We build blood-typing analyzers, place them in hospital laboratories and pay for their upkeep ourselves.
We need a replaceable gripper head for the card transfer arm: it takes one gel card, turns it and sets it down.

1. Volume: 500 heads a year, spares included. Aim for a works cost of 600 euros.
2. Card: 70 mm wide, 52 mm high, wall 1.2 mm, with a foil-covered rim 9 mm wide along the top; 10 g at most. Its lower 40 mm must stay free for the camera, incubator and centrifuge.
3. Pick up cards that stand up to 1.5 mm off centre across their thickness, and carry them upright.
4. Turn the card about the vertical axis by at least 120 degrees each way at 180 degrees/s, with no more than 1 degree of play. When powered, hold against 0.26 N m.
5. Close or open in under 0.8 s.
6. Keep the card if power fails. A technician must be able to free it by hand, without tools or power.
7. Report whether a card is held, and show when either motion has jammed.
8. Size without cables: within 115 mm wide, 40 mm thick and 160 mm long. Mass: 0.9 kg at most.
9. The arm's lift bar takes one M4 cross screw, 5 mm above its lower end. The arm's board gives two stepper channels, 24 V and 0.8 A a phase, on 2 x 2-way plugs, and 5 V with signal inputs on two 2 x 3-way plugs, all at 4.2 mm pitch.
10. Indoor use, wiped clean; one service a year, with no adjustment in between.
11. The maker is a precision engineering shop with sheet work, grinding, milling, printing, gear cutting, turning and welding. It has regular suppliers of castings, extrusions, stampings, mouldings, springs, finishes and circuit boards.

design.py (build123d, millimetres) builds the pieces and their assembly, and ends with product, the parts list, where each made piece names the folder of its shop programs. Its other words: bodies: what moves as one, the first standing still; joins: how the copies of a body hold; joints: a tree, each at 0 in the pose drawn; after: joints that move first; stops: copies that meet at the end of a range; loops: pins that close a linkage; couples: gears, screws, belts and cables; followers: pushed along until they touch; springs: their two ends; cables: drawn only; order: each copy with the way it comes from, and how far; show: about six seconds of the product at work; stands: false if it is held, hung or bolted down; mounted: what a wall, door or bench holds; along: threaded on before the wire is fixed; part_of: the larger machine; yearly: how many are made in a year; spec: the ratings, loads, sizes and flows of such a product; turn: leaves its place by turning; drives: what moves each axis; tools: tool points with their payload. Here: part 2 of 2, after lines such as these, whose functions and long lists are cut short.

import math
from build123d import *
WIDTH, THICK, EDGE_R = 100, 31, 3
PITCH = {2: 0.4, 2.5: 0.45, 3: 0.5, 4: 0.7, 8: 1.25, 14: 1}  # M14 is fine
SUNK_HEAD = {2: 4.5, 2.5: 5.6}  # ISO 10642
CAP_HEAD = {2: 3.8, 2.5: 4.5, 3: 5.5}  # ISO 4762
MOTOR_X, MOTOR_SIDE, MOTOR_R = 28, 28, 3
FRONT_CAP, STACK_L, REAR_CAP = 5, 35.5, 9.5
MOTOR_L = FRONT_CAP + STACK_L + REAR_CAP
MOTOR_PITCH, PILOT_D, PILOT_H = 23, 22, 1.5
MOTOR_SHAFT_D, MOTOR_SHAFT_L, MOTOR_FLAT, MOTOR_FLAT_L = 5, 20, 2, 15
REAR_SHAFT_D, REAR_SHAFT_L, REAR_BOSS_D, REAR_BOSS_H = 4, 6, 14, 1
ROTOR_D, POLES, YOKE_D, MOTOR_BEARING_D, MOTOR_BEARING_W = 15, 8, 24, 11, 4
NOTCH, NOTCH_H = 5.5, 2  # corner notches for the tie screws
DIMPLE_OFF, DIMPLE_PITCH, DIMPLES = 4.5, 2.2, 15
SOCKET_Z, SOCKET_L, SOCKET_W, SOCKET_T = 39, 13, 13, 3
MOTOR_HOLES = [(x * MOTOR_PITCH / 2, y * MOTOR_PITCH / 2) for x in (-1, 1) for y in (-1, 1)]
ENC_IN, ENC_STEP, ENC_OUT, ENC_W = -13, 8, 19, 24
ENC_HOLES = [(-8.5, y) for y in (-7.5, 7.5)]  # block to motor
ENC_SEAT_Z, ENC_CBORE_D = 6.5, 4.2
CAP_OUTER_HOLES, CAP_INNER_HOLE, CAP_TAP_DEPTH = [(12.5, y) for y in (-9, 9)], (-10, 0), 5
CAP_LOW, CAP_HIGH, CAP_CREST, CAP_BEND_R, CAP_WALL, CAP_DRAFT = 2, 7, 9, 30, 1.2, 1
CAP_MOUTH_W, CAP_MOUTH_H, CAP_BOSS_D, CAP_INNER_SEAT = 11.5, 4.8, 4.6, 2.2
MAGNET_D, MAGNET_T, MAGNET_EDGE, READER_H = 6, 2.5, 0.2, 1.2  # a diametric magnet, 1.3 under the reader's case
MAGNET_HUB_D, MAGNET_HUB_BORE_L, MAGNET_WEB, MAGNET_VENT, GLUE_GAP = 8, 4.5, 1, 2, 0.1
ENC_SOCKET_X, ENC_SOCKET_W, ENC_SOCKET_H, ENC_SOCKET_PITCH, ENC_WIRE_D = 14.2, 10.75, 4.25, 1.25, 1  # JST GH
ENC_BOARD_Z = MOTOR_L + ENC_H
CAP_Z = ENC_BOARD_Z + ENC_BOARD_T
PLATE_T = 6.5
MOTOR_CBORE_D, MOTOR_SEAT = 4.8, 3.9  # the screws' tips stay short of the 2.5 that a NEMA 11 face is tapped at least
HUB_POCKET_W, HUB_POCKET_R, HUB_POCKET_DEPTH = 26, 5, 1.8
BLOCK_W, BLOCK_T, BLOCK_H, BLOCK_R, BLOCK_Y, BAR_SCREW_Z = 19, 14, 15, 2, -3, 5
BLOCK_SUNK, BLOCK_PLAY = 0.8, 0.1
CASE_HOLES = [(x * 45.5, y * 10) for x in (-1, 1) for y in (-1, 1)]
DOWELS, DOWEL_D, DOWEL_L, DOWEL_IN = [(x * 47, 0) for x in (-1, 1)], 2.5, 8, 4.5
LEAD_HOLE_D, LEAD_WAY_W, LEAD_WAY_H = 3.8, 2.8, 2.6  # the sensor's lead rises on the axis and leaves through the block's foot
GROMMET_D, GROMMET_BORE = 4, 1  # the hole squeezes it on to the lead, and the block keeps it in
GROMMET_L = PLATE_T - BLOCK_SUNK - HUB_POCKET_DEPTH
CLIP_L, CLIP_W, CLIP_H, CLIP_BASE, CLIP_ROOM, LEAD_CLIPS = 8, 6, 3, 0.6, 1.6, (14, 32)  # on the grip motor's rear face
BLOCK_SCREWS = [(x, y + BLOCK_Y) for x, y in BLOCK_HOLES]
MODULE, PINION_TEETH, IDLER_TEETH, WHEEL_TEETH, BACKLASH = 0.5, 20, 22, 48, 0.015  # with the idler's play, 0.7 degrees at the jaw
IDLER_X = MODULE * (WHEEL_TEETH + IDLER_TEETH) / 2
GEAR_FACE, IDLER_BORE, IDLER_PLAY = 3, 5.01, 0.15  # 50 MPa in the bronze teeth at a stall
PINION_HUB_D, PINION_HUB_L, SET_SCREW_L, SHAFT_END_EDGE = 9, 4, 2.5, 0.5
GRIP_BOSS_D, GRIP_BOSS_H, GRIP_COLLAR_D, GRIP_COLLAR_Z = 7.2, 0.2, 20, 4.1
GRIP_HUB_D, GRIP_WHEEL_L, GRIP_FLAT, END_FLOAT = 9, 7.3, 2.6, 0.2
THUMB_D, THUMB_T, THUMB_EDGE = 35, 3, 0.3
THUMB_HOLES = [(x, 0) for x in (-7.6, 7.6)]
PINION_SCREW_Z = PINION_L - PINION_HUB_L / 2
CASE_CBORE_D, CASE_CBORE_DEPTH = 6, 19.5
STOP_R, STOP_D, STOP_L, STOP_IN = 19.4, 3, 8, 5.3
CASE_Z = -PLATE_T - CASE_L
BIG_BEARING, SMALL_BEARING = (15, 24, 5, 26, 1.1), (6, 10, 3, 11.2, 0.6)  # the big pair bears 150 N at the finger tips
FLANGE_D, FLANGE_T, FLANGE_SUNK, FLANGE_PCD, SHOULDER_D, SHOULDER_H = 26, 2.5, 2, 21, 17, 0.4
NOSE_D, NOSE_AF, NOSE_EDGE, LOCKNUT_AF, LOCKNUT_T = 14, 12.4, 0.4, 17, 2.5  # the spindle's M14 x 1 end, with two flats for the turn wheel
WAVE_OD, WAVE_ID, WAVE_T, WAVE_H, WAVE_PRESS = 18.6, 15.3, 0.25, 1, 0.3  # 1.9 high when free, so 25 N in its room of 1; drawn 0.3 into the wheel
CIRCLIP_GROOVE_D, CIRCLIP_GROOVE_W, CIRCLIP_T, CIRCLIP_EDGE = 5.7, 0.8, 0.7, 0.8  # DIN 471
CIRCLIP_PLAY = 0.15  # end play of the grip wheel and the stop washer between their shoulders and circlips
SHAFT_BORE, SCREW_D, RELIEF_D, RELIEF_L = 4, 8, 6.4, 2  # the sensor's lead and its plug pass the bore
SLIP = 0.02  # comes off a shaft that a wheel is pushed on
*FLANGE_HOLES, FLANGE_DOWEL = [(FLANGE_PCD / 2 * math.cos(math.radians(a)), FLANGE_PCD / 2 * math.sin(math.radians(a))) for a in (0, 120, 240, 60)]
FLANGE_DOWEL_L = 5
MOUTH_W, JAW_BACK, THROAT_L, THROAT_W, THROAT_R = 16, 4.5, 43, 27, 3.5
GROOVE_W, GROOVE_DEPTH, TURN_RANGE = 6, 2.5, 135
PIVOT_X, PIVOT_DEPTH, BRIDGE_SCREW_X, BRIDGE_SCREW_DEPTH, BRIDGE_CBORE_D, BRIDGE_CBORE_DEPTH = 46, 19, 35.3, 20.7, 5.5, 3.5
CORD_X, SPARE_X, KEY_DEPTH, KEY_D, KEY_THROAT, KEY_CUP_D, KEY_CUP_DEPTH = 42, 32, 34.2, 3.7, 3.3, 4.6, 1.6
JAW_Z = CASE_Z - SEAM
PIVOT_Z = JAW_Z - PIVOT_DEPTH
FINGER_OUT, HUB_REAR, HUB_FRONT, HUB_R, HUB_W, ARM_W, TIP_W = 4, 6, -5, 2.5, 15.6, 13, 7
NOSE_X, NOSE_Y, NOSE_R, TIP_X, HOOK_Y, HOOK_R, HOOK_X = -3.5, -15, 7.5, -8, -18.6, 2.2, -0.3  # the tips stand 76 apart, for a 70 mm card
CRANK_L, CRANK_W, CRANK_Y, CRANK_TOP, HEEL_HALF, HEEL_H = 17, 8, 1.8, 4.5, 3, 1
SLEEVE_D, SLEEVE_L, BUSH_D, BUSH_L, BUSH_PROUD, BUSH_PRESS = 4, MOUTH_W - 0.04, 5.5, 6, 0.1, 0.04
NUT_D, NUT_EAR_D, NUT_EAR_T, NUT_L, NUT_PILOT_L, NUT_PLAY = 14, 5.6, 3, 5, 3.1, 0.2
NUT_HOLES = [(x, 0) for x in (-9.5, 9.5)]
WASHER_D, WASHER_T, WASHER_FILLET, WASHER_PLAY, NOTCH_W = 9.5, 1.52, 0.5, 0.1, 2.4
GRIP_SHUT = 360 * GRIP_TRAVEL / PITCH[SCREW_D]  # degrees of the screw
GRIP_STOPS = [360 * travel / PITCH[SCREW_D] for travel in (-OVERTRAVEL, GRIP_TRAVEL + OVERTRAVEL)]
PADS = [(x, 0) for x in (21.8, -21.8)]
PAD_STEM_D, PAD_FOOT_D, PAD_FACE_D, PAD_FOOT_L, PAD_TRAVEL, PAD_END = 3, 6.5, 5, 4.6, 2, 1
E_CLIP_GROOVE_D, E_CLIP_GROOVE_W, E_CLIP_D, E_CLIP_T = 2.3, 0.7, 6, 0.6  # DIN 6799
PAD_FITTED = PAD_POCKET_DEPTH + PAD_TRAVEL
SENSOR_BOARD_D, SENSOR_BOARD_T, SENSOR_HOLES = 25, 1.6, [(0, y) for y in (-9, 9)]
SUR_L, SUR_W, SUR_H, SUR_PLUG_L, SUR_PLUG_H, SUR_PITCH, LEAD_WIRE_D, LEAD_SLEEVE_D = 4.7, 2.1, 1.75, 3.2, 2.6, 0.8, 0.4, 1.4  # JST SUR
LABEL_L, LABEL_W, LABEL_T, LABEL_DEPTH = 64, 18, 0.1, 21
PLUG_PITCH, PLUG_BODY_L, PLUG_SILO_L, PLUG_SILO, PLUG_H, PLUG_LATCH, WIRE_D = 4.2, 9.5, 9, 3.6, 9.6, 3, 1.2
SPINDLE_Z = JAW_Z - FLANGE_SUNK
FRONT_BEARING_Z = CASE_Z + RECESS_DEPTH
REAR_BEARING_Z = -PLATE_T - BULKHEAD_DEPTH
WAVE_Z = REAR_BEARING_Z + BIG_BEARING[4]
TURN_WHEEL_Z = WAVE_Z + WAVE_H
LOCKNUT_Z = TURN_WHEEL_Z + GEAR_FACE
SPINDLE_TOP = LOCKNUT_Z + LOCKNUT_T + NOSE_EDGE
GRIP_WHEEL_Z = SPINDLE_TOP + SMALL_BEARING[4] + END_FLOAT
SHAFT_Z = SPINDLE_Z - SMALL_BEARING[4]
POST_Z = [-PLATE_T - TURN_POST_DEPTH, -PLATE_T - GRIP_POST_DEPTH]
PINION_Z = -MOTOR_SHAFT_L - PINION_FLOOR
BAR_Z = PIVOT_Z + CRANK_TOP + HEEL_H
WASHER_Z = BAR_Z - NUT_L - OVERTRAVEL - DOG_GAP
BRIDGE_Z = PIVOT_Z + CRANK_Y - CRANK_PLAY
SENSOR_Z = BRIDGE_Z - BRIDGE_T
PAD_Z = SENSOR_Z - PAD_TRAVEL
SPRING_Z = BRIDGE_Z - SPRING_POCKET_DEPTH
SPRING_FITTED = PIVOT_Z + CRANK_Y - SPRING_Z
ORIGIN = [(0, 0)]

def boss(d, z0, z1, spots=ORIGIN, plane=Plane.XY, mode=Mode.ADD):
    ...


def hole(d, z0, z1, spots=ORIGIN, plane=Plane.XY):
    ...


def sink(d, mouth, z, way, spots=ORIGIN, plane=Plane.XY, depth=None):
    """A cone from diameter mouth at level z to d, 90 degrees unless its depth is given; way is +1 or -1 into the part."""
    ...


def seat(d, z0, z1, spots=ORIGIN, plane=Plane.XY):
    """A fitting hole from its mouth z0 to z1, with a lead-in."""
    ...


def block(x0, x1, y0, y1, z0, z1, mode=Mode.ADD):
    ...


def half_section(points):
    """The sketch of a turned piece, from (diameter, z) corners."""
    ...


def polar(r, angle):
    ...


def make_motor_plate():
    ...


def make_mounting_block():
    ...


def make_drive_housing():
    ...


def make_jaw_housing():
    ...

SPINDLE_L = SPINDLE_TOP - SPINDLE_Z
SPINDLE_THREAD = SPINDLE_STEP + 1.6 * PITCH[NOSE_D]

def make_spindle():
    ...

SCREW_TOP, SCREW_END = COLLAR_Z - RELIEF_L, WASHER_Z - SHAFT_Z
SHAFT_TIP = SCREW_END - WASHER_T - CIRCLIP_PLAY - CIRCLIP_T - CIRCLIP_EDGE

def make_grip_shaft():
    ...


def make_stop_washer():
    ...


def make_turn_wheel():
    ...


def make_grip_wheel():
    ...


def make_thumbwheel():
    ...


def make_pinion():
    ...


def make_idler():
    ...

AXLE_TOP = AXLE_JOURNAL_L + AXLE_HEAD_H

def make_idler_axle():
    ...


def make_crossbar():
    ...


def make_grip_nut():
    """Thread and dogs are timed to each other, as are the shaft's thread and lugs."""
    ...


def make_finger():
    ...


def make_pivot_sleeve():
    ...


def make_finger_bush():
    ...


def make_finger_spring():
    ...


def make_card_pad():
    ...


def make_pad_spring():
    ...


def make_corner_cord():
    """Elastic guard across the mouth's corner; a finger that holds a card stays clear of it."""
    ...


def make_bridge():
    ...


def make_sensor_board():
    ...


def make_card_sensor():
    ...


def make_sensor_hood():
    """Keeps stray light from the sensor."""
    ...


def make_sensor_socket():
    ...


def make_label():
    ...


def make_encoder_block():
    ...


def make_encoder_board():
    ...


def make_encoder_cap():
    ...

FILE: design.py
def make_encoder_socket():
    with BuildPart() as socket:  # with its plug in
        block(ENC_SOCKET_X, ENC_OUT, -ENC_SOCKET_W / 2, ENC_SOCKET_W / 2, 0, ENC_SOCKET_H)
        block(ENC_OUT, ENC_OUT + 1.5, 1 - ENC_SOCKET_W / 2, ENC_SOCKET_W / 2 - 1, 0.2, ENC_SOCKET_H)
    return socket.part


def make_magnet_hub():
    """Bottoms on the rear shaft's end, at z = 0, which sets the magnet's gap."""
    with BuildPart() as hub:
        boss(MAGNET_HUB_D, -MAGNET_HUB_BORE_L, MAGNET_WEB + MAGNET_T)
        seat(REAR_SHAFT_D + GLUE_GAP, -MAGNET_HUB_BORE_L, 0)
        seat(MAGNET_D + GLUE_GAP, MAGNET_WEB + MAGNET_T, MAGNET_WEB)
        hole(MAGNET_VENT, 0, MAGNET_WEB)
    return hub.part


def make_magnet():
    with BuildPart() as magnet:
        boss(MAGNET_D, 0, MAGNET_T)
        chamfer(magnet.edges().filter_by(GeomType.CIRCLE), MAGNET_EDGE)
    return magnet.part


# Stepper motor: front face on z = 0, the body above it, the socket at +x

STACK_TOP = FRONT_CAP + STACK_L
MOTOR_BEARING_Z = [FRONT_CAP - MOTOR_BEARING_W - 1, STACK_TOP + 2]


def make_motor_caps():
    with BuildPart() as caps:
        for z, h in ((0, FRONT_CAP), (STACK_TOP, REAR_CAP)):
            with BuildSketch(Plane.XY.offset(z)):
                RectangleRounded(MOTOR_SIDE, MOTOR_SIDE, MOTOR_R)
            extrude(amount=h)
        boss(PILOT_D - SLIP, -PILOT_H, 0)
        boss(REAR_BOSS_D, MOTOR_L, MOTOR_L + REAR_BOSS_H)
        hole(YOKE_D, FRONT_CAP - 2, STACK_TOP + 2)  # room for the coils' ends
        hole(MOTOR_BEARING_D, MOTOR_BEARING_Z[0], MOTOR_BEARING_Z[1] + MOTOR_BEARING_W)
        hole(MOTOR_SHAFT_D + 1, -PILOT_H, MOTOR_L + REAR_BOSS_H)
        hole(2.5, 0, MOTOR_L, MOTOR_HOLES)
        hole(2, MOTOR_L - 4, MOTOR_L, ENC_HOLES)
        with BuildSketch(Plane.XY.offset(MOTOR_L)), GridLocations(MOTOR_SIDE, MOTOR_SIDE, 2, 2):
            RectangleRounded(2 * NOTCH, 2 * NOTCH, 2)
        extrude(amount=-NOTCH_H, mode=Mode.SUBTRACT)
    return caps.part


def make_motor_stator():
    with BuildPart() as stator:
        with BuildSketch(Plane.XY.offset(FRONT_CAP)):
            RectangleRounded(MOTOR_SIDE, MOTOR_SIDE, MOTOR_R)
            Circle(YOKE_D / 2, mode=Mode.SUBTRACT)
            with PolarLocations(ROTOR_D / 2, POLES):
                Rectangle(5, 2.4, align=(Align.MIN, Align.CENTER))
                Rectangle(1.6, 5)  # pole shoes
            Circle(ROTOR_D / 2 + 0.15, mode=Mode.SUBTRACT)
        extrude(amount=STACK_L)
        boss(2.5, FRONT_CAP - 1.5, MOTOR_L - NOTCH_H, MOTOR_HOLES)  # tie screws
        boss(4.2, MOTOR_L - NOTCH_H, MOTOR_L - 0.4, MOTOR_HOLES)
        with PolarLocations(MOTOR_SIDE / 2, 4), Locations(*[(0, DIMPLE_OFF, FRONT_CAP + STACK_L / 2 + (k - (DIMPLES - 1) / 2) * DIMPLE_PITCH) for k in range(DIMPLES)]):
            Box(0.8, 0.9, 0.8, mode=Mode.SUBTRACT)
    return stator.part


def make_motor_coils():
    with BuildPart() as coils:
        with PolarLocations(ROTOR_D / 2 + 2.4, POLES), Locations((0, 0, FRONT_CAP + STACK_L / 2)):
            Box(3, 6, STACK_L + 3.4)
            Box(3, 2.4, STACK_L, mode=Mode.SUBTRACT)
    return coils.part


def make_motor_bearings():
    with BuildPart() as bearings:
        for z in MOTOR_BEARING_Z:
            boss(MOTOR_BEARING_D, z, z + MOTOR_BEARING_W)
            hole(MOTOR_SHAFT_D + 0.05, z, z + MOTOR_BEARING_W)
    return bearings.part


def make_motor_rotor():
    cup = STACK_L / 2 - 1.5
    with BuildPart() as rotor:
        boss(MOTOR_SHAFT_D - 0.01, -MOTOR_SHAFT_L, MOTOR_L)
        chamfer(rotor.edges().sort_by(Axis.Z)[0], SHAFT_END_EDGE)
        boss(REAR_SHAFT_D, MOTOR_L, MOTOR_L + REAR_SHAFT_L)
        boss(MOTOR_SHAFT_D + 1.5, MOTOR_BEARING_Z[0] + MOTOR_BEARING_W + 0.05, MOTOR_BEARING_Z[1] - 0.05)
        boss(ROTOR_D - 2, FRONT_CAP + cup, STACK_TOP - cup)  # magnet between two cups, whose 50 teeth are left smooth
        boss(ROTOR_D, FRONT_CAP + 0.5, FRONT_CAP + cup + 0.5)
        boss(ROTOR_D, STACK_TOP - cup - 0.5, STACK_TOP - 0.5)
        block(-MOTOR_SHAFT_D, MOTOR_SHAFT_D, -MOTOR_SHAFT_D, -MOTOR_FLAT, -MOTOR_SHAFT_L, MOTOR_FLAT_L - MOTOR_SHAFT_L, Mode.SUBTRACT)
    return rotor.part


def make_motor_socket():
    with BuildPart() as socket:  # with its plug in
        block(MOTOR_SIDE / 2, MOTOR_SIDE / 2 + SOCKET_T - 0.6, -SOCKET_W / 2, SOCKET_W / 2, SOCKET_Z, SOCKET_Z + SOCKET_L - 3)
        block(MOTOR_SIDE / 2, MOTOR_SIDE / 2 + SOCKET_T, -SOCKET_W / 2 + 0.5, SOCKET_W / 2 - 0.5, SOCKET_Z + SOCKET_L - 3, SOCKET_Z + SOCKET_L)
    return socket.part


def make_motor_tab():
    with BuildPart() as tab:  # the little board that the socket is soldered to
        with BuildSketch(Plane.YZ.offset(MOTOR_SIDE / 2 + SOCKET_T - 0.6)), Locations((0, SOCKET_Z + (SOCKET_L - 3) / 2)):
            RectangleRounded(SOCKET_W - 1, SOCKET_L - 4, 1)
        extrude(amount=0.6)
    return tab.part


def make_motor_label():
    with BuildPart() as label:
        with BuildSketch(Plane.YZ.offset(-MOTOR_SIDE / 2)), Locations((-2.5, FRONT_CAP + STACK_L / 2)):
            RectangleRounded(13, 27, 1)
        extrude(amount=-LABEL_T)
    return label.part


# Standard parts

def outer_ring(size):
    """A flanged, shielded ball bearing: the flange's seat on z = 0, the body below."""
    d, outside, width, flange, flange_w = size
    inner, lip, low = d + (outside - d) * 0.28 + 0.06, outside - (outside - d) * 0.25, flange_w - width
    with BuildPart() as ring:
        revolve(half_section([(inner, flange_w - 0.2), (lip, flange_w - 0.2), (lip, flange_w), (flange, flange_w), (flange, 0), (outside, 0), (outside, low + 0.15),
                              (outside - 0.3, low), (lip, low), (lip, low + 0.2), (inner, low + 0.2)]), Axis.Z)
    return ring.part


def inner_ring(size):
    d, outside, width, flange, flange_w = size
    with BuildPart() as ring:
        boss(d + (outside - d) * 0.28, flange_w - width, flange_w)
        hole(d, flange_w - width, flange_w)
        sink(d, d + 0.3, flange_w, -1)
        sink(d, d + 0.3, flange_w - width, 1)
    return ring.part


def make_wave_washer():
    wave = (WAVE_H + WAVE_PRESS - WAVE_T) / 2
    rim = lambda d: Edge.make_spline([(*polar(d / 2, a), wave + wave * math.cos(math.radians(3 * a))) for a in range(0, 360, 10)], periodic=True)
    with BuildPart() as washer:
        extrude(Face.make_surface_from_curves(rim(WAVE_ID), rim(WAVE_OD)), amount=WAVE_T, dir=(0, 0, 1))
    return washer.part


def make_locknut():
    with BuildPart() as nut:
        revolve(half_section([(0, 0), (1.16 * LOCKNUT_AF, 0), (1.16 * LOCKNUT_AF, LOCKNUT_T - 0.9), (0.98 * LOCKNUT_AF, LOCKNUT_T), (0, LOCKNUT_T)]), Axis.Z)
        with BuildSketch():
            RegularPolygon(LOCKNUT_AF / 2, 6, major_radius=False)
        extrude(amount=LOCKNUT_T, mode=Mode.INTERSECT)
        hole(NOSE_D, 0, LOCKNUT_T)
    return nut.part


def make_circlip():
    inner = CIRCLIP_GROOVE_D / 2
    with BuildPart() as clip:
        with BuildSketch():
            with Locations((0, 0.26)):
                Circle(inner + 1.04)
            with Locations((0, -0.6 * inner)):
                Rectangle(6.3, 2 * inner, align=(Align.CENTER, Align.MAX))
            Circle(inner + 2.7, mode=Mode.INTERSECT)
            Circle(inner, mode=Mode.SUBTRACT)
            Rectangle(1.5, 2 * inner, align=(Align.CENTER, Align.MAX), mode=Mode.SUBTRACT)
            with Locations((-1.95, -3.9), (1.95, -3.9)):
                Circle(0.6, mode=Mode.SUBTRACT)
        extrude(amount=CIRCLIP_T)
    return clip.part


def make_e_clip():
    with BuildPart() as clip:
        with BuildSketch():
            Circle(E_CLIP_D / 2)
            Circle(E_CLIP_GROOVE_D / 2, mode=Mode.SUBTRACT)
            Rectangle(E_CLIP_D, 1.9, align=(Align.MIN, Align.CENTER), mode=Mode.SUBTRACT)
        extrude(amount=E_CLIP_T)
    return clip.part


def screw(head, d, length):
    """A hexagon socket screw, "cap", "sunk" or "set"; the shank points to -z."""
    top, key = {"cap": (d, {2: 1.5, 2.5: 2, 3: 2.5}[d]), "sunk": (0, d * 0.62), "set": (0, 0.9)}[head]
    crown = {"cap": [(d, 0), (CAP_HEAD[d], 0), (CAP_HEAD[d], 0.9 * d), (CAP_HEAD[d] - 0.2 * d, d)],
             "sunk": [(d, (d - SUNK_HEAD.get(d, d)) / 2), (SUNK_HEAD.get(d, d), 0)], "set": [(d, 0)]}[head]
    with BuildPart() as part:
        revolve(half_section([(0, -length), (0.76 * d, -length), (d, 0.12 * d - length), *crown, (0, top)]), Axis.Z)
        with BuildSketch(Plane.XY.offset(top)):
            RegularPolygon(key / 2, 6, major_radius=False)
        extrude(amount=-0.45 * d, mode=Mode.SUBTRACT)
    return part.part


def dowel(d, length):
    with BuildPart() as pin:
        boss(d, 0, length)
        chamfer(pin.edges().filter_by(GeomType.CIRCLE), d / 10)
    return pin.part


def make_grommet():
    with BuildPart() as grommet:
        boss(GROMMET_D, 0, GROMMET_L)
        hole(GROMMET_BORE, 0, GROMMET_L)
        block(-GROMMET_D, 0, -0.05, 0.05, 0, GROMMET_L, Mode.SUBTRACT)  # slit, to go over the lead
    return grommet.part


def make_lead_clip():
    """Stuck on at y = 0; the lead runs along z."""
    with BuildPart() as clip:
        with BuildSketch():
            Rectangle(CLIP_L, CLIP_BASE, align=(Align.CENTER, Align.MIN))
            with Locations((0, CLIP_H / 2)):
                RectangleRounded(CLIP_H, CLIP_H, 1)
                Circle(CLIP_ROOM / 2, mode=Mode.SUBTRACT)
                Rectangle(CLIP_H, 1, align=(Align.MIN, Align.CENTER), mode=Mode.SUBTRACT)
        extrude(amount=CLIP_W / 2, both=True)
    return clip.part


def plug_ways(ways):
    """Across and up, on the wire end's face."""
    return [((k - (ways / 2 - 1) / 2) * PLUG_PITCH, row * PLUG_PITCH / 2) for k in range(ways // 2) for row in (-1, 1)]


def plug(ways):
    """A latching crimp housing: wires enter at x = 0, the keyed silos point to +x, the latch is beneath."""
    wide = ways / 2 * PLUG_PITCH + 1.2
    with BuildPart() as housing:
        block(0, PLUG_BODY_L, -wide / 2, wide / 2, -PLUG_H / 2, PLUG_H / 2)
        block(0, 1, -wide / 2 - 0.7, wide / 2 + 0.7, -PLUG_H / 2, PLUG_H / 2)
        with BuildSketch(Plane.YZ.offset(PLUG_BODY_L)), Locations(*plug_ways(ways)):
            RectangleRounded(PLUG_SILO, PLUG_SILO, 0.6)
            Rectangle(2, 2, mode=Mode.SUBTRACT)
        extrude(amount=PLUG_SILO_L)
        with BuildSketch(Plane.YZ), Locations(*plug_ways(ways)):
            Rectangle(3.2, 3.2)
        extrude(amount=4, mode=Mode.SUBTRACT)
        block(1, PLUG_BODY_L + 5, -1.8, 1.8, -PLUG_H / 2 - PLUG_LATCH, -PLUG_H / 2 - PLUG_LATCH + 1)
        block(PLUG_BODY_L - 3, PLUG_BODY_L - 1, -1.8, 1.8, -PLUG_H / 2 - PLUG_LATCH, -PLUG_H / 2)
    return housing.part


HEAD = Location((0, 0, THUMB_D / 2), (-90, 0, 0))
UP, DOWN, FACE = (0, 0, 0), (180, 0, 0), (90, 0, 0)  # where a piece's +z points in the head
SIDES = (1, -1)


def place(x=0, y=0, z=0, way=UP):
    return HEAD * Location((x, y, z), way)


MOTORS = [place(side * MOTOR_X, way=(0, 0, 90 - 90 * side)) for side in SIDES]
ROTORS = [place(side * MOTOR_X) for side in SIDES]
FINGERS = [place(way=(0, 0, 90 - 90 * side)) * Location((PIVOT_X, 0, PIVOT_Z), FACE) for side in SIDES]
PLUG_Z = PLUG_H / 2 + PLUG_LATCH
MOTOR_PLUGS = [Location((54, 178, PLUG_Z), (0, 0, 188)), Location((-47, 183, PLUG_Z), (0, 0, 222))]
ENCODER_PLUGS = [Location((25, 159, PLUG_Z), (0, 0, 205)), Location((-38, 156, PLUG_Z), (0, 0, 218))]

if __name__ == "__main__":
    caps, stator, coils, motor_bearings, rotor = make_motor_caps(), make_motor_stator(), make_motor_coils(), make_motor_bearings(), make_motor_rotor()
    motor_socket, motor_tab, motor_label = make_motor_socket(), make_motor_tab(), make_motor_label()
    encoder_block, encoder_board, encoder_cap, encoder_socket = make_encoder_block(), make_encoder_board(), make_encoder_cap(), make_encoder_socket()
    magnet_hub, magnet, circlip, lead_clip = make_magnet_hub(), make_magnet(), make_circlip(), make_lead_clip()
    pad, pad_spring, e_clip = make_card_pad(), make_pad_spring(), make_e_clip()
    pinion, idler, axle = make_pinion(), make_idler(), make_idler_axle()
    finger, bush, sleeve, spring, cord = make_finger(), make_finger_bush(), make_pivot_sleeve(), make_finger_spring(), make_corner_cord()
    big_outer, big_inner, small_outer, small_inner = outer_ring(BIG_BEARING), inner_ring(BIG_BEARING), outer_ring(SMALL_BEARING), inner_ring(SMALL_BEARING)
    big_seats = [place(z=FRONT_BEARING_Z, way=DOWN), place(z=REAR_BEARING_Z)]
    small_seats = [place(z=SPINDLE_Z, way=DOWN), place(z=SPINDLE_TOP)]
    motor_screw, case_screw, block_screw, bridge_screw = screw("cap", 2.5, 6), screw("cap", 3, 12), screw("cap", 2.5, 20), screw("cap", 2.5, 25)
    flange_screw, pivot_screw, set_screw, nut_screw = screw("sunk", 2.5, 5), screw("sunk", 2.5, 30), screw("set", 2, SET_SCREW_L), screw("cap", 2, 6)
    encoder_screw, board_screw, long_sunk, short_sunk = screw("cap", 2, 10), screw("cap", 2, 6), screw("sunk", 2, 12), screw("sunk", 2, 6)
    case_dowel, axle_screw, motor_plug, encoder_plug = dowel(DOWEL_D, DOWEL_L), screw("sunk", 2, 10), plug(4), plug(6)
    assembly = Compound(children=[
        place(z=-PLATE_T) * make_drive_housing(),  # Drive housing-1
        place() * make_motor_plate(),  # Motor plate-1
        place(y=BLOCK_Y) * make_mounting_block(),  # Mounting block-1
        *[place(x, y, BLOCK_H) * block_screw for x, y in BLOCK_SCREWS],  # Block screw
        *[place(x, y, CASE_Z + CASE_CBORE_DEPTH, DOWN) * case_screw for x, y in CASE_HOLES],  # Housing screw
        *[place(x, y, -PLATE_T - DOWEL_IN) * case_dowel for x, y in DOWELS],  # Plate dowel
        place(-STOP_R, 0, CASE_Z + STOP_IN - STOP_L) * dowel(STOP_D, STOP_L),  # Stop pin-1
        place(z=-BLOCK_SUNK - GROMMET_L) * make_grommet(),  # Lead grommet-1
        *[place(-MOTOR_X, MOTOR_SIDE / 2, z) * lead_clip for z in LEAD_CLIPS],  # Lead clip
        *[at * caps for at in MOTORS],  # Motor caps
        *[at * stator for at in MOTORS],  # Motor stator
        *[at * coils for at in MOTORS],  # Motor coils
        *[at * motor_bearings for at in MOTORS],  # Motor bearings
        *[at * motor_socket for at in MOTORS],  # Motor socket
        *[at * motor_tab for at in MOTORS],  # Motor tab
        *[at * motor_label for at in MOTORS],  # Motor label
        *[at * rotor for at in ROTORS],  # Motor rotor
        *[at * Location((x, y, -MOTOR_SEAT), DOWN) * motor_screw for at in MOTORS for x, y in MOTOR_HOLES],  # Motor screw
        *[at * Pos(0, 0, MOTOR_L + REAR_SHAFT_L) * magnet_hub for at in ROTORS],  # Magnet hub
        *[at * Pos(0, 0, MOTOR_L + REAR_SHAFT_L + MAGNET_WEB) * magnet for at in ROTORS],  # Encoder magnet
        *[at * Pos(0, 0, MOTOR_L) * encoder_block for at in MOTORS],  # Encoder block
        *[at * Pos(x, y, MOTOR_L + ENC_SEAT_Z) * encoder_screw for at in MOTORS for x, y in ENC_HOLES],  # Encoder screw
        *[at * Pos(0, 0, ENC_BOARD_Z) * encoder_board for at in MOTORS],  # Encoder board
        *[at * Pos(0, 0, CAP_Z) * encoder_socket for at in MOTORS],  # Encoder socket
        *[at * Pos(0, 0, CAP_Z) * encoder_cap for at in MOTORS],  # Encoder cap
        *[at * Pos(x, y, CAP_Z + CAP_HIGH) * long_sunk for at in MOTORS for x, y in CAP_OUTER_HOLES],  # Long cap screw
        *[at * Pos(*CAP_INNER_HOLE, CAP_Z + CAP_INNER_SEAT) * short_sunk for at in MOTORS],  # Short cap screw
        *[at * Pos(0, 0, PINION_Z) * pinion for at in ROTORS],  # Pinion
        *[at * Location((0, -MOTOR_FLAT - SET_SCREW_L, PINION_Z + PINION_SCREW_Z), FACE) * set_screw for at in ROTORS],  # Set screw
        *[place(side * IDLER_X, 0, z + IDLER_PLAY / 2, (0, 0, 180 / IDLER_TEETH)) * idler for side, z in zip(SIDES, POST_Z)],  # Idler
        *[place(side * IDLER_X, 0, z) * axle for side, z in zip(SIDES, POST_Z)],  # Idler axle
        *[place(side * IDLER_X, 0, z + AXLE_TOP) * axle_screw for side, z in zip(SIDES, POST_Z)],  # Axle screw
        *[at * big_outer for at in big_seats],  # Spindle bearing outer ring
        *[at * big_inner for at in big_seats],  # Spindle bearing inner ring
        place(z=SPINDLE_Z) * make_spindle(),  # Spindle-1
        place(z=WAVE_Z) * make_wave_washer(),  # Wave washer-1
        place(z=TURN_WHEEL_Z) * make_turn_wheel(),  # Turn wheel-1
        place(z=LOCKNUT_Z) * make_locknut(),  # Spindle nut-1
        *[at * small_outer for at in small_seats],  # Shaft bearing outer ring
        *[at * small_inner for at in small_seats],  # Shaft bearing inner ring
        place(z=SHAFT_Z) * make_grip_shaft(),  # Grip shaft-1
        place(z=GRIP_WHEEL_Z) * make_grip_wheel(),  # Grip wheel-1
        place(z=WASHER_Z - WASHER_T) * make_stop_washer(),  # Stop washer-1
        *[place(z=z) * circlip for z in (GRIP_WHEEL_Z + GRIP_WHEEL_L, WASHER_Z - WASHER_T - CIRCLIP_PLAY - CIRCLIP_T)],  # Circlip
        place(z=GRIP_WHEEL_Z + GRIP_COLLAR_Z) * make_thumbwheel(),  # Thumbwheel-1
        *[place(x, y, GRIP_WHEEL_Z + GRIP_COLLAR_Z + THUMB_T) * short_sunk for x, y in THUMB_HOLES],  # Thumbwheel screw
        place(z=JAW_Z) * make_jaw_housing(),  # Jaw housing-1
        place(*FLANGE_DOWEL, SPINDLE_Z + FLANGE_T - FLANGE_DOWEL_L) * dowel(DOWEL_D, FLANGE_DOWEL_L),  # Flange dowel-1
        *[place(x, y, JAW_Z - JAW_BACK, DOWN) * flange_screw for x, y in FLANGE_HOLES],  # Flange screw
        place(z=BAR_Z) * make_crossbar(),  # Crossbar-1
        place(z=BAR_Z) * make_grip_nut(),  # Grip nut-1
        *[place(x, y, BAR_Z - NUT_EAR_T, DOWN) * nut_screw for x, y in NUT_HOLES],  # Nut screw
        *[at * finger for at in FINGERS],  # Finger
        *[at * Location(UP, way) * Pos(0, 0, HUB_W / 2 + BUSH_PROUD - BUSH_L) * bush for at in FINGERS for way in (UP, DOWN)],  # Finger bush
        *[place(side * PIVOT_X, MOUTH_W / 2, PIVOT_Z, FACE) * sleeve for side in SIDES],  # Pivot sleeve
        *[place(side * PIVOT_X, -THICK / 2, PIVOT_Z, FACE) * pivot_screw for side in SIDES],  # Pivot screw
        *[place(side * (PIVOT_X - CRANK_L), 0, SPRING_Z) * spring for side in SIDES],  # Finger spring
        *[place(side * CORD_X, 0, JAW_Z - KEY_DEPTH, FACE) * cord for side in SIDES],  # Corner cord
        place(z=BRIDGE_Z) * make_bridge(),  # Bridge-1
        *[place(side * BRIDGE_SCREW_X, BRIDGE_CBORE_DEPTH - THICK / 2, JAW_Z - BRIDGE_SCREW_DEPTH, FACE) * bridge_screw for side in SIDES],  # Bridge screw
        *[place(x, y, PAD_Z) * pad for x, y in PADS],  # Card pad
        *[place(x, y, PAD_Z) * pad_spring for x, y in PADS],  # Pad spring
        *[place(x, y, BRIDGE_Z) * e_clip for x, y in PADS],  # Pad clip
        place(z=SENSOR_Z, way=DOWN) * make_sensor_board(),  # Sensor board-1
        place(z=SENSOR_Z - SENSOR_BOARD_T, way=DOWN) * make_card_sensor(),  # Card sensor-1
        place(z=SENSOR_Z - SENSOR_BOARD_T, way=DOWN) * make_sensor_hood(),  # Sensor hood-1
        place(z=SENSOR_Z) * make_sensor_socket(),  # Sensor socket-1
        *[place(x, y, SENSOR_Z - SENSOR_BOARD_T, DOWN) * board_screw for x, y in SENSOR_HOLES],  # Board screw
        place(0, -THICK / 2, JAW_Z - LABEL_DEPTH, FACE) * make_label(),  # Label-1
        *[at * motor_plug for at in MOTOR_PLUGS],  # Motor plug
        *[at * encoder_plug for at in ENCODER_PLUGS],  # Encoder plug
    ])


# The product

def point(x=0, y=0, z=0):
    return list(place(x, y, z).position)


def copies(name, *numbers):
    return [f"{name}-{n}" for n in numbers]


def made(folder, material, finish, **more):
    return {"folder": folder, "material": material, "finish": finish, **more}


def bought(name, material, finish, grams, **more):
    return {"bought": name, "material": material, "finish": finish, "grams": grams, **more}


def tapped(d, spots, z0, z1, male=False):
    return [{"male": male, "d": d, "pitch": PITCH[d], "from": [x, y, z0], "to": [x, y, z1]} for x, y in spots]


def put(names, way, travel):
    return {"put": [names] if isinstance(names, str) else names, "from": way, "travel": travel}


def hinge(name, on, moves, x=0, **more):
    return {"name": name, "type": "hinge", "on": on, "moves": moves, "at": point(x), "axis": BACK, **more}


def cable(d, finish, points, on_jaw=0):
    """Through the points, each heading from its last neighbour to its next; the first on_jaw of them turn with the jaw."""
    spots = [Vector(p) for p in points]
    ways = [(spots[min(k + 1, len(spots) - 1)] - spots[max(k - 1, 0)]).normalized() for k in range(len(spots))]
    return {"d": d, "finish": finish, "through": [["jaw" if k < on_jaw else "frame", list(p), list(way)] for k, (p, way) in enumerate(zip(spots, ways))]}

def strand(d, k, ways, route, end):
    """The places of a bundle's wire along the route, and into way k of the plug at end."""
    (across, up), (side, high), path = plug_ways(ways)[k], polar(d * (1.05 if ways > 4 else 0.8), 360 * k / ways), []
    for j, (*spot, spread) in enumerate(route):
        ahead = Vector(route[min(j + 1, len(route) - 1)][:3]) - Vector(route[max(j - 1, 0)][:3])
        sideways = ahead.cross(Vector(0, 0, 1)).normalized()
        path.append(Vector(spot) + (sideways * side + sideways.cross(ahead.normalized()) * high) * spread)
    return path + [(end * Pos(x, across * wide, up * wide)).position for x, wide in ((-3, 0.9), (0, 1), (3.5, 1))]


def bundle(d, starts, out, ways, route, end):
    """A wire from each contact of a socket, leaving it along out."""
    return [cable(d, "black plastic", [start, start + out * 2, *strand(d, k, ways, route, end)]) for k, start in enumerate(starts)]


BACK, FRONT, TOP = [0, 1, 0], [0, -1, 0], [0, 0, 1]  # toward the motors, the mouth and the label
ALLOY, BLACK, STEEL = "aluminium 6061-T6", "#3b3c43 anodised aluminium", "stainless steel 303"
SHAFT_STEEL = "stainless steel 420"  # cut as sold, from tempered bar that yields at 600 MPa
STEPPER = "NEMA stepper motor 11, 28 x 50, D shaft 5, rear shaft 4, 24 V drive, 0.8 A, 0.12 N m"
BIG, SMALL = "flanged ball bearing F6802-ZZ, 15 x 24 x 5", "flanged ball bearing MF106-ZZ, 6 x 10 x 3"
MOTOR_PARTS = ["Motor caps", "Motor stator", "Motor coils", "Motor bearings", "Motor socket", "Motor tab", "Motor label", "Motor rotor"]
FINGER_SWING = [-1.8, 17.3]  # at the grip's two stops
FINGER_JOINTS, PAD_JOINTS = ("right finger", "left finger"), ("right pad", "left pad")

# Harness routes: x, y, z and how far the wires stand apart
MOTOR_ROUTES = [[(48, 56, 16, 1.8), (55, 58, 16, 2), (58, 65, 16, 2), (53, 73, 16, 1.6), (43, 79, 16, 1.2), (33, 85, 15, 1.2), (28, 93, 12, 1.4), (28, 103, 10, 1.4), (34, 120, 7, 1.1),
                 (37, 143, 4.5, 1), (45, 157, 4, 1), (55, 168, 4, 1), (62, 175, 6, 1.2)],
                [(-48, 55, 15, 1.2), (-54, 58, 14, 1.2), (-56, 65, 10, 1.2), (-49, 72, 6, 1.2), (-37, 73, 4.5, 1), (-27, 75, 4.5, 1), (-22.5, 84, 4.5, 1), (-19, 99, 4.5, 1), (-17, 113, 4.5, 1),
                 (-20, 127, 4.5, 1), (-24.5, 146, 4.5, 1), (-27.5, 160, 5, 1), (-33, 172, 6, 1), (-37, 183, 7, 1.2)]]
ENCODER_ROUTES = [[(54, 67, 18, 1.5), (53, 73, 19, 1.3), (46, 77, 19, 1.2), (36, 78, 19, 1.1), (26, 81, 17, 1.2), (20, 90, 14, 1.5), (19, 103, 11, 1.3), (22, 115, 6, 1), (26, 132, 5, 1),
                   (31.5, 149, 5, 1), (34, 157, 6, 1.2)],
                  [(-54, 68, 15, 1.2), (-51, 75, 10, 1.1), (-39, 77, 6, 1), (-29, 77.5, 4.5, 1), (-25, 84, 4.5, 1), (-21.5, 99, 4.5, 1), (-19.5, 113, 4.5, 1), (-22.5, 127, 4.5, 1),
                   (-27, 146, 4.5, 1), (-28, 155, 6, 1.2)]]
HARNESS = [wire for at, side, motor_route, encoder_route, motor_end, encoder_end in zip(MOTORS, SIDES, MOTOR_ROUTES, ENCODER_ROUTES, MOTOR_PLUGS, ENCODER_PLUGS) for wire in [
    *bundle(WIRE_D, [(at * Pos(MOTOR_SIDE / 2 + SOCKET_T / 2, 2 * k - 3, SOCKET_Z + SOCKET_L)).position for k in range(4)], Vector(0.3 * side, 1, 0), 4, motor_route, motor_end),
    *bundle(ENC_WIRE_D, [(at * Pos(ENC_OUT + 1.5, ENC_SOCKET_PITCH * (k - 2.5), CAP_Z + ENC_SOCKET_H / 2)).position for k in range(5)], Vector(side, 0, 0), 6, encoder_route, encoder_end)]]
SLEEVES = [cable(5, "white plastic", [r[:3] for r in ENCODER_ROUTES[0][7:10]]), cable(4, "white plastic", [r[:3] for r in MOTOR_ROUTES[0][9:12]]),
           cable(9, "#1c1c1c fabric", [(-25, 80, 4.5), (-22.5, 88, 4.5), (-20.3, 99, 4.5), (-18.3, 113, 4.5)]),
           cable(8, "#38383a rubber", [(-18.3, 112, 4.5), (-21.3, 127, 4.5), (-25.8, 146, 4.5)])]

# The sensor's lead, three AWG 32 wires, is part of the left harness. It runs straight up the hollow shaft in a PTFE sleeve, where the jaw's turn twists 56 mm of it
# by 135 degrees each way, is gripped in the plate's grommet, and follows the grip motor's rear face. It comes out with the sensor board and the mounting block off
LEAD_Y, LEAD_Z = MOTOR_SIDE / 2 + CLIP_H / 2, LEAD_WAY_H / 2 - BLOCK_SUNK + 0.5
LEAD_IN_SHAFT = [(0, 0, SHAFT_Z + SHAFT_TIP - 0.5), (0, 0, CASE_Z), (0, 0, HUB_POCKET_DEPTH - PLATE_T)]
LEAD_OUTSIDE = [(0, 6, LEAD_Z), (-3, 12, LEAD_Z), (-10, LEAD_Y, LEAD_Z), (-19, LEAD_Y, 2), (-26, LEAD_Y, 5), (-MOTOR_X, LEAD_Y, 10), (-MOTOR_X, LEAD_Y, 18), (-MOTOR_X, LEAD_Y, 36),
                (-MOTOR_X, LEAD_Y, MOTOR_L), (-MOTOR_X, LEAD_Y, CAP_Z), (-27, 14.5, 76)]
LEAD_WAY = [*LEAD_IN_SHAFT, (0, 0, -BLOCK_SUNK), (0, 0.6, LEAD_Z - 0.6), (0, 2, LEAD_Z), *LEAD_OUTSIDE]
LEAD_PLUS, LEAD_MINUS, LEAD_SIGNAL = (strand(ENC_WIRE_D, way, 6, ENCODER_ROUTES[1][4:], ENCODER_PLUGS[1]) for way in (0, 1, 5))
SPLICE = 3  # at this place of its run, inside the harness's shrunk end, the signal wire is spliced to an AWG 26 tail that fills its contact's crimp
LEAD = [cable(LEAD_WIRE_D, "black plastic", [point(SUR_PITCH * (k - 1), 0, SENSOR_Z + SUR_PLUG_H), *[Vector(point(*spot)) + Vector(core) for spot in LEAD_WAY], *run], on_jaw=2)
        for k, (run, core) in enumerate(((LEAD_PLUS, (-0.25, 0, 0.12)), (LEAD_MINUS, (0, 0, -0.25)), (LEAD_SIGNAL[:SPLICE + 1], (0.25, 0, 0.12))))]
SIGNAL_TAIL = cable(ENC_WIRE_D, "black plastic", LEAD_SIGNAL[SPLICE:])
LEAD_SLEEVES = [cable(LEAD_SLEEVE_D, "black plastic", [point(*spot) for spot in way]) for way in (LEAD_IN_SHAFT, LEAD_OUTSIDE)]

product = {
    "name": "Gel card grip head",
    "yearly": 500,
    "part_of": "blood-typing analyzer",
    "stands": False,
    "mounted": ["Mounting block-1"],
    "pieces": {
        "Drive housing": made("drive_housing", ALLOY, BLACK),
        "Motor plate": made("motor_plate", ALLOY, BLACK),
        "Mounting block": made("mounting_block", ALLOY, BLACK),
        "Jaw housing": made("jaw_housing", ALLOY, "#323236 anodised aluminium"),
        "Spindle": made("spindle", STEEL, "stainless steel", threads=tapped(NOSE_D, ORIGIN, SPINDLE_L, SPINDLE_THREAD, male=True)),
        "Grip shaft": made("grip_shaft", SHAFT_STEEL, "stainless steel", threads=tapped(SCREW_D, ORIGIN, SCREW_TOP, SCREW_END, male=True)),
        "Turn wheel": made("turn_wheel", "aluminium 7075-T6", "aluminium"),
        "Grip wheel": made("grip_wheel", "aluminium 7075-T6", "aluminium"),
        "Thumbwheel": made("thumbwheel", ALLOY, "#1670d6 anodised aluminium"),
        "Pinion": made("pinion", STEEL, "stainless steel"),
        "Idler": made("idler", "phosphor bronze", "bronze"),
        "Idler axle": made("idler_axle", STEEL, "stainless steel"),
        "Crossbar": made("crossbar", "aluminium 7075-T6", BLACK),
        "Stop washer": made("stop_washer", "stainless spring steel 301", "stainless steel"),
        "Grip nut": made("grip_nut", "phosphor bronze", "bronze", threads=tapped(SCREW_D, ORIGIN, NUT_PILOT_L, -NUT_L)),
        "Finger": made("finger", "stainless steel 304", "#a39d8e stainless steel"),
        "Pivot sleeve": made("pivot_sleeve", STEEL, "stainless steel"),
        "Finger spring": made("finger_spring", "stainless steel 304", "stainless steel"),
        "Corner cord": made("corner_cord", "silicone", "#dcdad2 rubber"),
        "Bridge": made("bridge", "acetal (POM)", "black plastic"),
        "Card pad": made("card_pad", "acetal (POM)", "black plastic"),
        "Pad spring": made("pad_spring", "stainless steel 304", "stainless steel"),
        "Sensor hood": made("sensor_hood", "nickel silver", "#d9d3c3 nickel"),
        "Magnet hub": made("magnet_hub", ALLOY, "aluminium"),
        "Sensor board": made("sensor_board", "FR4", "#1d6b3f plastic"),
        "Encoder block": made("encoder_block", ALLOY, "#e4e4e0 anodised aluminium"),
        "Encoder board": made("encoder_board", "FR4", "#b9b57c plastic"),
        "Encoder cap": made("encoder_cap", "ABS", "#2c2c2e plastic"),
        "Motor caps": bought(STEPPER, "die-cast aluminium", "#b4b2ac aluminium", 20, threads=tapped(2.5, MOTOR_HOLES, 0, FRONT_CAP - 1.5) + tapped(2, ENC_HOLES, MOTOR_L, MOTOR_L - 4)),
        "Motor stator": bought(STEPPER, "laminated steel", "#32302e paint", 94),
        "Motor coils": bought(STEPPER, "enamelled copper wire", "copper", 18),
        "Motor bearings": bought(STEPPER, "bearing steel", "ground steel", 3),
        "Motor rotor": bought(STEPPER, "steel and magnet", "ground steel", 44),
        "Motor socket": bought(STEPPER, "PA6", "white plastic", 0.5),
        "Motor tab": bought(STEPPER, "FR4", "#c2b25e plastic", 0.1),
        "Motor label": bought(STEPPER, "PET", "#c9c9c9 plastic", 0.05),
        "Encoder magnet": bought("disc magnet 6 x 2.5, N35H, magnetised across its diameter", "NdFeB", "nickel", 0.53),
        "Encoder socket": bought("wire-to-board socket and latching plug JST GH, 6 ways, 1.25 mm, 1 A", "PA6", "white plastic", 0.2),
        "Card sensor": bought("reflective optical sensor Sharp GP2S700HCP, SMD, 950 nm, 20 mA", "epoxy", "black plastic", 0.03),
        "Sensor socket": bought("wire-to-board socket and plug JST SUR, 3 ways, 0.8 mm, 0.5 A", "PA6", "white plastic", 0.04),
        "Motor plug": bought("latching crimp plug, 2 x 2 ways, 4.2 mm, 9 A", "PA6", "#303032 plastic", 1.4),
        "Encoder plug": bought("latching crimp plug, 2 x 3 ways, 4.2 mm, 9 A", "PA6", "#303032 plastic", 2),
        "Label": bought("self-adhesive polyester label 64 x 18", "PET", "white plastic", 0.15),
        "Spindle bearing outer ring": bought(BIG, "bearing steel", "ground steel", 5.5),
        "Spindle bearing inner ring": bought(BIG, "bearing steel", "ground steel", 2.5),
        "Shaft bearing outer ring": bought(SMALL, "bearing steel", "ground steel", 0.55),
        "Shaft bearing inner ring": bought(SMALL, "bearing steel", "ground steel", 0.25),
        "Finger bush": bought("plain bush 4 x 5.5 x 6, plastic", "filled pa6 with solid lubricant", "dark grey plastic", 0.1),
        "Lead grommet": bought("silicone tube 1 x 4, cut 3.9 long and slit", "silicone", "black rubber", 0.05),
        "Lead clip": bought("self-adhesive cable clip 8 x 6, for 1.5 mm", "PA6", "black plastic", 0.06),
        "Wave washer": bought("wave spring washer for bearing 626, 18.6 x 15.3 x 0.25, 25 N", "spring steel", "bright steel", 0.172, flexible=True),
        "Spindle nut": bought("thin panel nut M14x1, hexagon 17, 2.5 thick, brass", "brass", "nickel", 2.26, threads=tapped(NOSE_D, ORIGIN, 0, LOCKNUT_T)),
        "Circlip": bought("shaft circlip DIN 471 6 x 0.7, groove 5.7 x 0.8", "spring steel", "blackened spring steel", 0.143, flexible=True),
        "Pad clip": {"bought": "DIN6799 2.3"},
        "Axle screw": {"bought": "ISO10642 M2x10"},
        "Plate dowel": {"bought": "ISO2338 2.5x8"},
        "Flange dowel": {"bought": "ISO2338 2.5x5"},
        "Stop pin": {"bought": "ISO2338 3x8"},
        "Block screw": {"bought": "ISO4762 M2.5x20", "finish": "blackened steel"},
        "Housing screw": {"bought": "ISO4762 M3x12"},
        "Motor screw": {"bought": "ISO4762 M2.5x6"},
        "Encoder screw": {"bought": "ISO4762 M2x10"},
        "Long cap screw": {"bought": "ISO10642 M2x12", "finish": "blackened steel"},
        "Short cap screw": {"bought": "ISO10642 M2x6", "finish": "blackened steel"},
        "Thumbwheel screw": {"bought": "ISO10642 M2x6", "finish": "blackened steel"},
        "Set screw": {"bought": "ISO4026 M2x2.5"},
        "Flange screw": {"bought": "ISO10642 M2.5x5"},
        "Nut screw": {"bought": "ISO4762 M2x6"},
        "Pivot screw": {"bought": "ISO10642 M2.5x30", "finish": "stainless steel"},
        "Bridge screw": {"bought": "ISO4762 M2.5x25", "finish": "blackened steel"},
        "Board screw": {"bought": "ISO4762 M2x6", "finish": "stainless steel"},
    },
    "bodies": {
        "frame": ["Drive housing-1"],
        "jaw": ["Jaw housing-1", "Spindle-1", "Wave washer-1", "Turn wheel-1", "Spindle nut-1", "Flange dowel-1", "Bridge-1", "Label-1", *copies("Flange screw", 1, 2, 3),
                "Sensor board-1", "Card sensor-1", "Sensor hood-1", "Sensor socket-1",
                *[c for name in ("Spindle bearing inner ring", "Shaft bearing outer ring", "Pivot sleeve", "Pivot screw", "Finger spring", "Pad spring", "Corner cord", "Bridge screw", "Board screw")
                  for c in copies(name, 1, 2)]],
        "grip shaft": ["Grip shaft-1", "Grip wheel-1", "Thumbwheel-1", "Stop washer-1", *[c for name in ("Circlip", "Thumbwheel screw", "Shaft bearing inner ring") for c in copies(name, 1, 2)]],
        "crossbar": ["Crossbar-1", "Grip nut-1", *copies("Nut screw", 1, 2)],
        "right finger": ["Finger-1", *copies("Finger bush", 1, 2)],
        "left finger": ["Finger-2", *copies("Finger bush", 3, 4)],
        "right pad": ["Card pad-1", "Pad clip-1"],
        "left pad": ["Card pad-2", "Pad clip-2"],
        "turn idler": ["Idler-1"],
        "grip idler": ["Idler-2"],
        "turn rotor": ["Motor rotor-1", "Pinion-1", "Set screw-1", "Magnet hub-1", "Encoder magnet-1"],
        "grip rotor": ["Motor rotor-2", "Pinion-2", "Set screw-2", "Magnet hub-2", "Encoder magnet-2"],
    },
    # Every screw and the spindle nut go in with medium threadlocker, but for those in the bridge and through the caps.
    # The lead screw, the crossbar's pads, all teeth and the idlers' bores get a PTFE-filled synthetic grease, renewed at the yearly service
    "joins": [
        ["Stop pin-1", "Drive housing-1", "press"], ["Flange dowel-1", "Spindle-1", "press"], ["Lead grommet-1", "Motor plate-1", "press"], ["Label-1", "Jaw housing-1", "glue"],
        *[[part, "Sensor board-1", "solder"] for part in ("Card sensor-1", "Sensor hood-1", "Sensor socket-1")],
        *[join for n in (1, 2) for join in (
            [f"Plate dowel-{n}", "Drive housing-1", "press"], [f"Circlip-{n}", "Grip shaft-1", "snap"], [f"Pad clip-{n}", f"Card pad-{n}", "snap"],
            [f"Magnet hub-{n}", f"Motor rotor-{n}", "glue"], [f"Encoder magnet-{n}", f"Magnet hub-{n}", "glue"], [f"Encoder socket-{n}", f"Encoder board-{n}", "solder"],
            [f"Corner cord-{n}", "Jaw housing-1", "snap"], [f"Lead clip-{n}", "Motor stator-2", "glue"],
            [f"Finger bush-{2 * n - 1}", f"Finger-{n}", "press"], [f"Finger bush-{2 * n}", f"Finger-{n}", "press"])],
    ],
    # A differential: the shaft is geared to the frame and the nut turns with the jaw, so the shaft's angle is the turn less the grip
    "joints": [
        hinge("turn", "frame", "jaw", range=[-TURN_RANGE, TURN_RANGE], after={"grip": 0}),
        hinge("turn idler", "frame", "turn idler", IDLER_X),
        hinge("turn rotor", "frame", "turn rotor", MOTOR_X),
        hinge("grip shaft", "frame", "grip shaft"),  # through its own bearings and the spindle's, which share one axis
        {"name": "grip", "type": "screw", "pitch": PITCH[SCREW_D], "on": "grip shaft", "moves": "crossbar", "at": point(z=BAR_Z), "axis": BACK, "range": GRIP_STOPS, "after": {"turn": 0}},
        hinge("grip idler", "frame", "grip idler", -IDLER_X),
        hinge("grip rotor", "frame", "grip rotor", -MOTOR_X),
        *[{"name": name, "type": "hinge", "on": "jaw", "moves": name, "at": point(side * PIVOT_X, 0, PIVOT_Z), "axis": [0, 0, -side], "range": FINGER_SWING}
          for name, side in zip(FINGER_JOINTS, SIDES)],
        *[{"name": name, "type": "slide", "on": "jaw", "moves": name, "at": point(x, y, PAD_Z), "axis": BACK, "range": [0, PAD_TRAVEL]} for name, (x, y) in zip(PAD_JOINTS, PADS)],
    ],
    "loops": [{"between": ["jaw", "crossbar"], "type": "slot", "at": point(PIVOT_X - CRANK_L, 0, BAR_Z), "axis": [1, 0, 0], "along": BACK}],  # the crossbar slides between the lips
    "stops": [
        *[{"joint": "turn", "at": side * TURN_RANGE, "between": ["Jaw housing-1", "Stop pin-1"]} for side in SIDES],
        *[{"joint": "grip", "at": at, "between": ["Grip nut-1", lug]} for at, lug in zip(GRIP_STOPS, ("Stop washer-1", "Grip shaft-1"))],
        *[{"joint": name, "at": at, "between": [f"{part}-{n}", "Bridge-1"]} for n, name in enumerate(PAD_JOINTS, 1) for at, part in ((0, "Pad clip"), (PAD_TRAVEL, "Card pad"))],
    ],
    "couples": [
        {"follows": "turn idler", "drive": "turn", "ratio": -WHEEL_TEETH / IDLER_TEETH, "between": ["Idler-1", "Turn wheel-1"]},
        {"follows": "turn rotor", "drive": "turn idler", "ratio": -IDLER_TEETH / PINION_TEETH, "between": ["Pinion-1", "Idler-1"]},
        {"follows": "grip idler", "drive": "grip shaft", "ratio": -WHEEL_TEETH / IDLER_TEETH, "between": ["Idler-2", "Grip wheel-1"]},
        {"follows": "grip rotor", "drive": "grip idler", "ratio": -IDLER_TEETH / PINION_TEETH, "between": ["Pinion-2", "Idler-2"]},
    ],
    "followers": [{"joint": name, "between": [f"Finger-{n}", "Crossbar-1"], "toward": 1} for n, name in enumerate(FINGER_JOINTS, 1)],
    "springs": [
        *[{"copy": f"Finger spring-{n}", "from": ["jaw", point(side * (PIVOT_X - CRANK_L), 0, SPRING_Z)], "to": [name, point(side * (PIVOT_X - CRANK_L), 0, SPRING_Z + SPRING_FITTED)]}
          for n, (name, side) in enumerate(zip(FINGER_JOINTS, SIDES), 1)],
        *[{"copy": f"Pad spring-{n}", "from": ["jaw", point(x, y, PAD_Z + PAD_FITTED)], "to": [name, point(x, y, PAD_Z)]} for n, (name, (x, y)) in enumerate(zip(PAD_JOINTS, PADS), 1)],
    ],
    # Turn: half of the holding torque and all of it, through 2.4 to 1 at 90 %. Grip: at the screw, at half the current; that is 60 N, 150 N and 8 mm/s at the crossbar, and the springs ask 25 N.
    # Both axes home slowly at a third of the current, the turn on its pin and the grip on its open dog, and then run to the encoders' index
    "drives": [
        {"joint": "turn", "by": ["Motor stator-1", "Motor rotor-1"], "rated": 0.13, "peak": 0.26, "speed": 180, "brake": False},
        {"joint": "grip", "by": ["Motor stator-2", "Motor rotor-2"], "rated": 0.05, "peak": 0.125, "speed": 360 * 8 / PITCH[SCREW_D], "brake": False, "with": "turn"},
    ],
    "tools": [{"on": "Jaw housing-1", "at": point(z=PIVOT_Z + HOOK_Y), "payload_kg": 0.01}],
    # Supply, all from the arm's control board, which is taken to fuse each rail and to cut both drives when a cover opens; the springs keep the card:
    #   24 V, 0.8 A a phase, chopper driver R -> right 4-way plug -> four AWG 26 wires -> turn motor
    #   24 V, 0.8 A a phase, chopper driver G -> left 4-way plug -> four AWG 26 wires -> grip motor
    #   5 V, 20 mA -> right 6-way plug -> turn encoder board; A, B and index back to counter R
    #   5 V, 20 mA -> left 6-way plug -> grip encoder board; A, B and index back to counter G
    #   5 V, 20 mA, crimped in with these at the left 6-way plug -> sensor lead -> 3-way socket -> sensor board; "card present" back through its AWG 26 tail on the sixth contact
    "cables": [*HARNESS, *SLEEVES, *LEAD, SIGNAL_TAIL, *LEAD_SLEEVES],
    "order": [
        {"put": ["Drive housing-1"]},
        put("Stop pin-1", FRONT, 10),
        put(copies("Plate dowel", 1, 2), BACK, 10),
        {"group": "spindle", "steps": [{"put": ["Spindle-1"]}, put("Flange dowel-1", FRONT, 8), put(["Spindle bearing outer ring-1", "Spindle bearing inner ring-1"], BACK, 22)]},
        put("@spindle", FRONT, 28),
        put(["Spindle bearing outer ring-2", "Spindle bearing inner ring-2"], BACK, 26),
        put("Wave washer-1", BACK, 22),
        put("Turn wheel-1", BACK, 22),
        put("Spindle nut-1", BACK, 20),
        put(copies("Idler", 1, 2), BACK, 22),
        put(copies("Idler axle", 1, 2), BACK, 26),
        put(copies("Axle screw", 1, 2), BACK, 26),
        {"group": "shaft", "steps": [{"put": ["Grip shaft-1"]}, put(["Shaft bearing outer ring-1", "Shaft bearing inner ring-1"], BACK, 36)]},
        put("@shaft", FRONT, 40),
        put(["Shaft bearing outer ring-2", "Shaft bearing inner ring-2"], BACK, 16),
        {"group": "thumbwheel", "steps": [{"put": ["Grip wheel-1"]}, put("Thumbwheel-1", BACK, 12), put(copies("Thumbwheel screw", 1, 2), BACK, 14)]},
        put("@thumbwheel", BACK, 18),
        put("Circlip-1", BACK, 6),
        {"group": "motors", "steps": [
            {"put": ["Motor plate-1"]},
            *[step for n in (1, 2) for step in (
                {"group": f"motor {n}", "steps": [{"put": [f"{part}-{n}" for part in MOTOR_PARTS]}, put(f"Pinion-{n}", FRONT, 20), put(f"Set screw-{n}", TOP, 16),
                                                  put(f"Magnet hub-{n}", BACK, 8), put(f"Encoder magnet-{n}", BACK, 6)]},
                put(f"@motor {n}", BACK, 40))],
            put(copies("Motor screw", *range(1, 9)), FRONT, 24),
            put(copies("Encoder block", 1, 2), BACK, 14),
            put(copies("Encoder screw", 1, 2, 3, 4), BACK, 18),
            *[step for n in (1, 2) for step in ({"group": f"reader {n}", "steps": [{"put": [f"Encoder board-{n}"]}, put(f"Encoder socket-{n}", BACK, 6)]}, put(f"@reader {n}", BACK, 8))],
            put(copies("Encoder cap", 1, 2), BACK, 10),
            put(copies("Long cap screw", 1, 2, 3, 4) + copies("Short cap screw", 1, 2), BACK, 16)]},
        put("@motors", BACK, 24),
        put(copies("Housing screw", 1, 2, 3, 4), FRONT, 50),
        put("Jaw housing-1", FRONT, 26),
        put(copies("Flange screw", 1, 2, 3), FRONT, 42),
        {"group": "crossbar", "steps": [{"put": ["Crossbar-1"]}, put("Grip nut-1", FRONT, 6), put(copies("Nut screw", 1, 2), FRONT, 10)]},
        put("@crossbar", FRONT, 32),  # drawn on by turning the thumbwheel
        put("Stop washer-1", FRONT, 22),
        put("Circlip-2", FRONT, 22),
        put(copies("Corner cord", 1, 2), FRONT, 8),
        *[step for n, side in ((1, 1), (2, -1)) for step in (
            {"group": f"finger {n}", "steps": [{"put": [f"Finger-{n}"]}, put(f"Finger bush-{2 * n - 1}", [0, 0, side], 10), put(f"Finger bush-{2 * n}", [0, 0, -side], 10), put(f"Pivot sleeve-{n}", TOP, 20)]},
            put(f"@finger {n}", [side, 0, 0], 30))],
        put(copies("Pivot screw", 1, 2), TOP, 34),
        {"group": "bridge", "steps": [{"put": ["Bridge-1"]}, put(copies("Pad spring", 1, 2), FRONT, 10), put(copies("Card pad", 1, 2), FRONT, 18),
                                      put(copies("Pad clip", 1, 2), [-1, 0, 0], 8), put(copies("Finger spring", 1, 2), BACK, 14)]},
        put("@bridge", FRONT, 28),
        put(copies("Bridge screw", 1, 2), TOP, 32),
        {"group": "sensor", "steps": [{"put": ["Sensor board-1"]}, put("Card sensor-1", FRONT, 6), put("Sensor hood-1", FRONT, 6), put("Sensor socket-1", BACK, 6)]},
        put("@sensor", FRONT, 16),  # the lead is dropped through plate and shaft, plugged in outside the mouth and drawn back
        put(copies("Board screw", 1, 2), FRONT, 16),
        put("Lead grommet-1", BACK, 8),
        put("Mounting block-1", BACK, 76),
        put(copies("Block screw", 1, 2), BACK, 80),
        put(copies("Lead clip", 1, 2), [0, 0, -1], 6),
        put("Label-1", TOP, 6),
        put(copies("Motor plug", 1, 2) + copies("Encoder plug", 1, 2), TOP, 20),  # they come crimped to the harnesses, which are plugged in here
    ],
    "show": [{"move": {"grip": grip, "turn": turn}, "seconds": seconds} for grip, turn, seconds in (
        (GRIP_SHUT, 0, 0.9), (GRIP_SHUT, 90, 1), (GRIP_SHUT, -90, 1.7), (0, -90, 0.9), (0, 0, 1), (GRIP_SHUT, 0, 0.9), (0, 0, 0.9))],
    "spec": {
        "grams": 700,
        "size": [None, None, THUMB_D],
        "volts": 24,
        "mates": [["Mounting block-1", "M4"]],
        "loads": [{"joint": "turn", "newton_metres": 0.26}],
    },
}
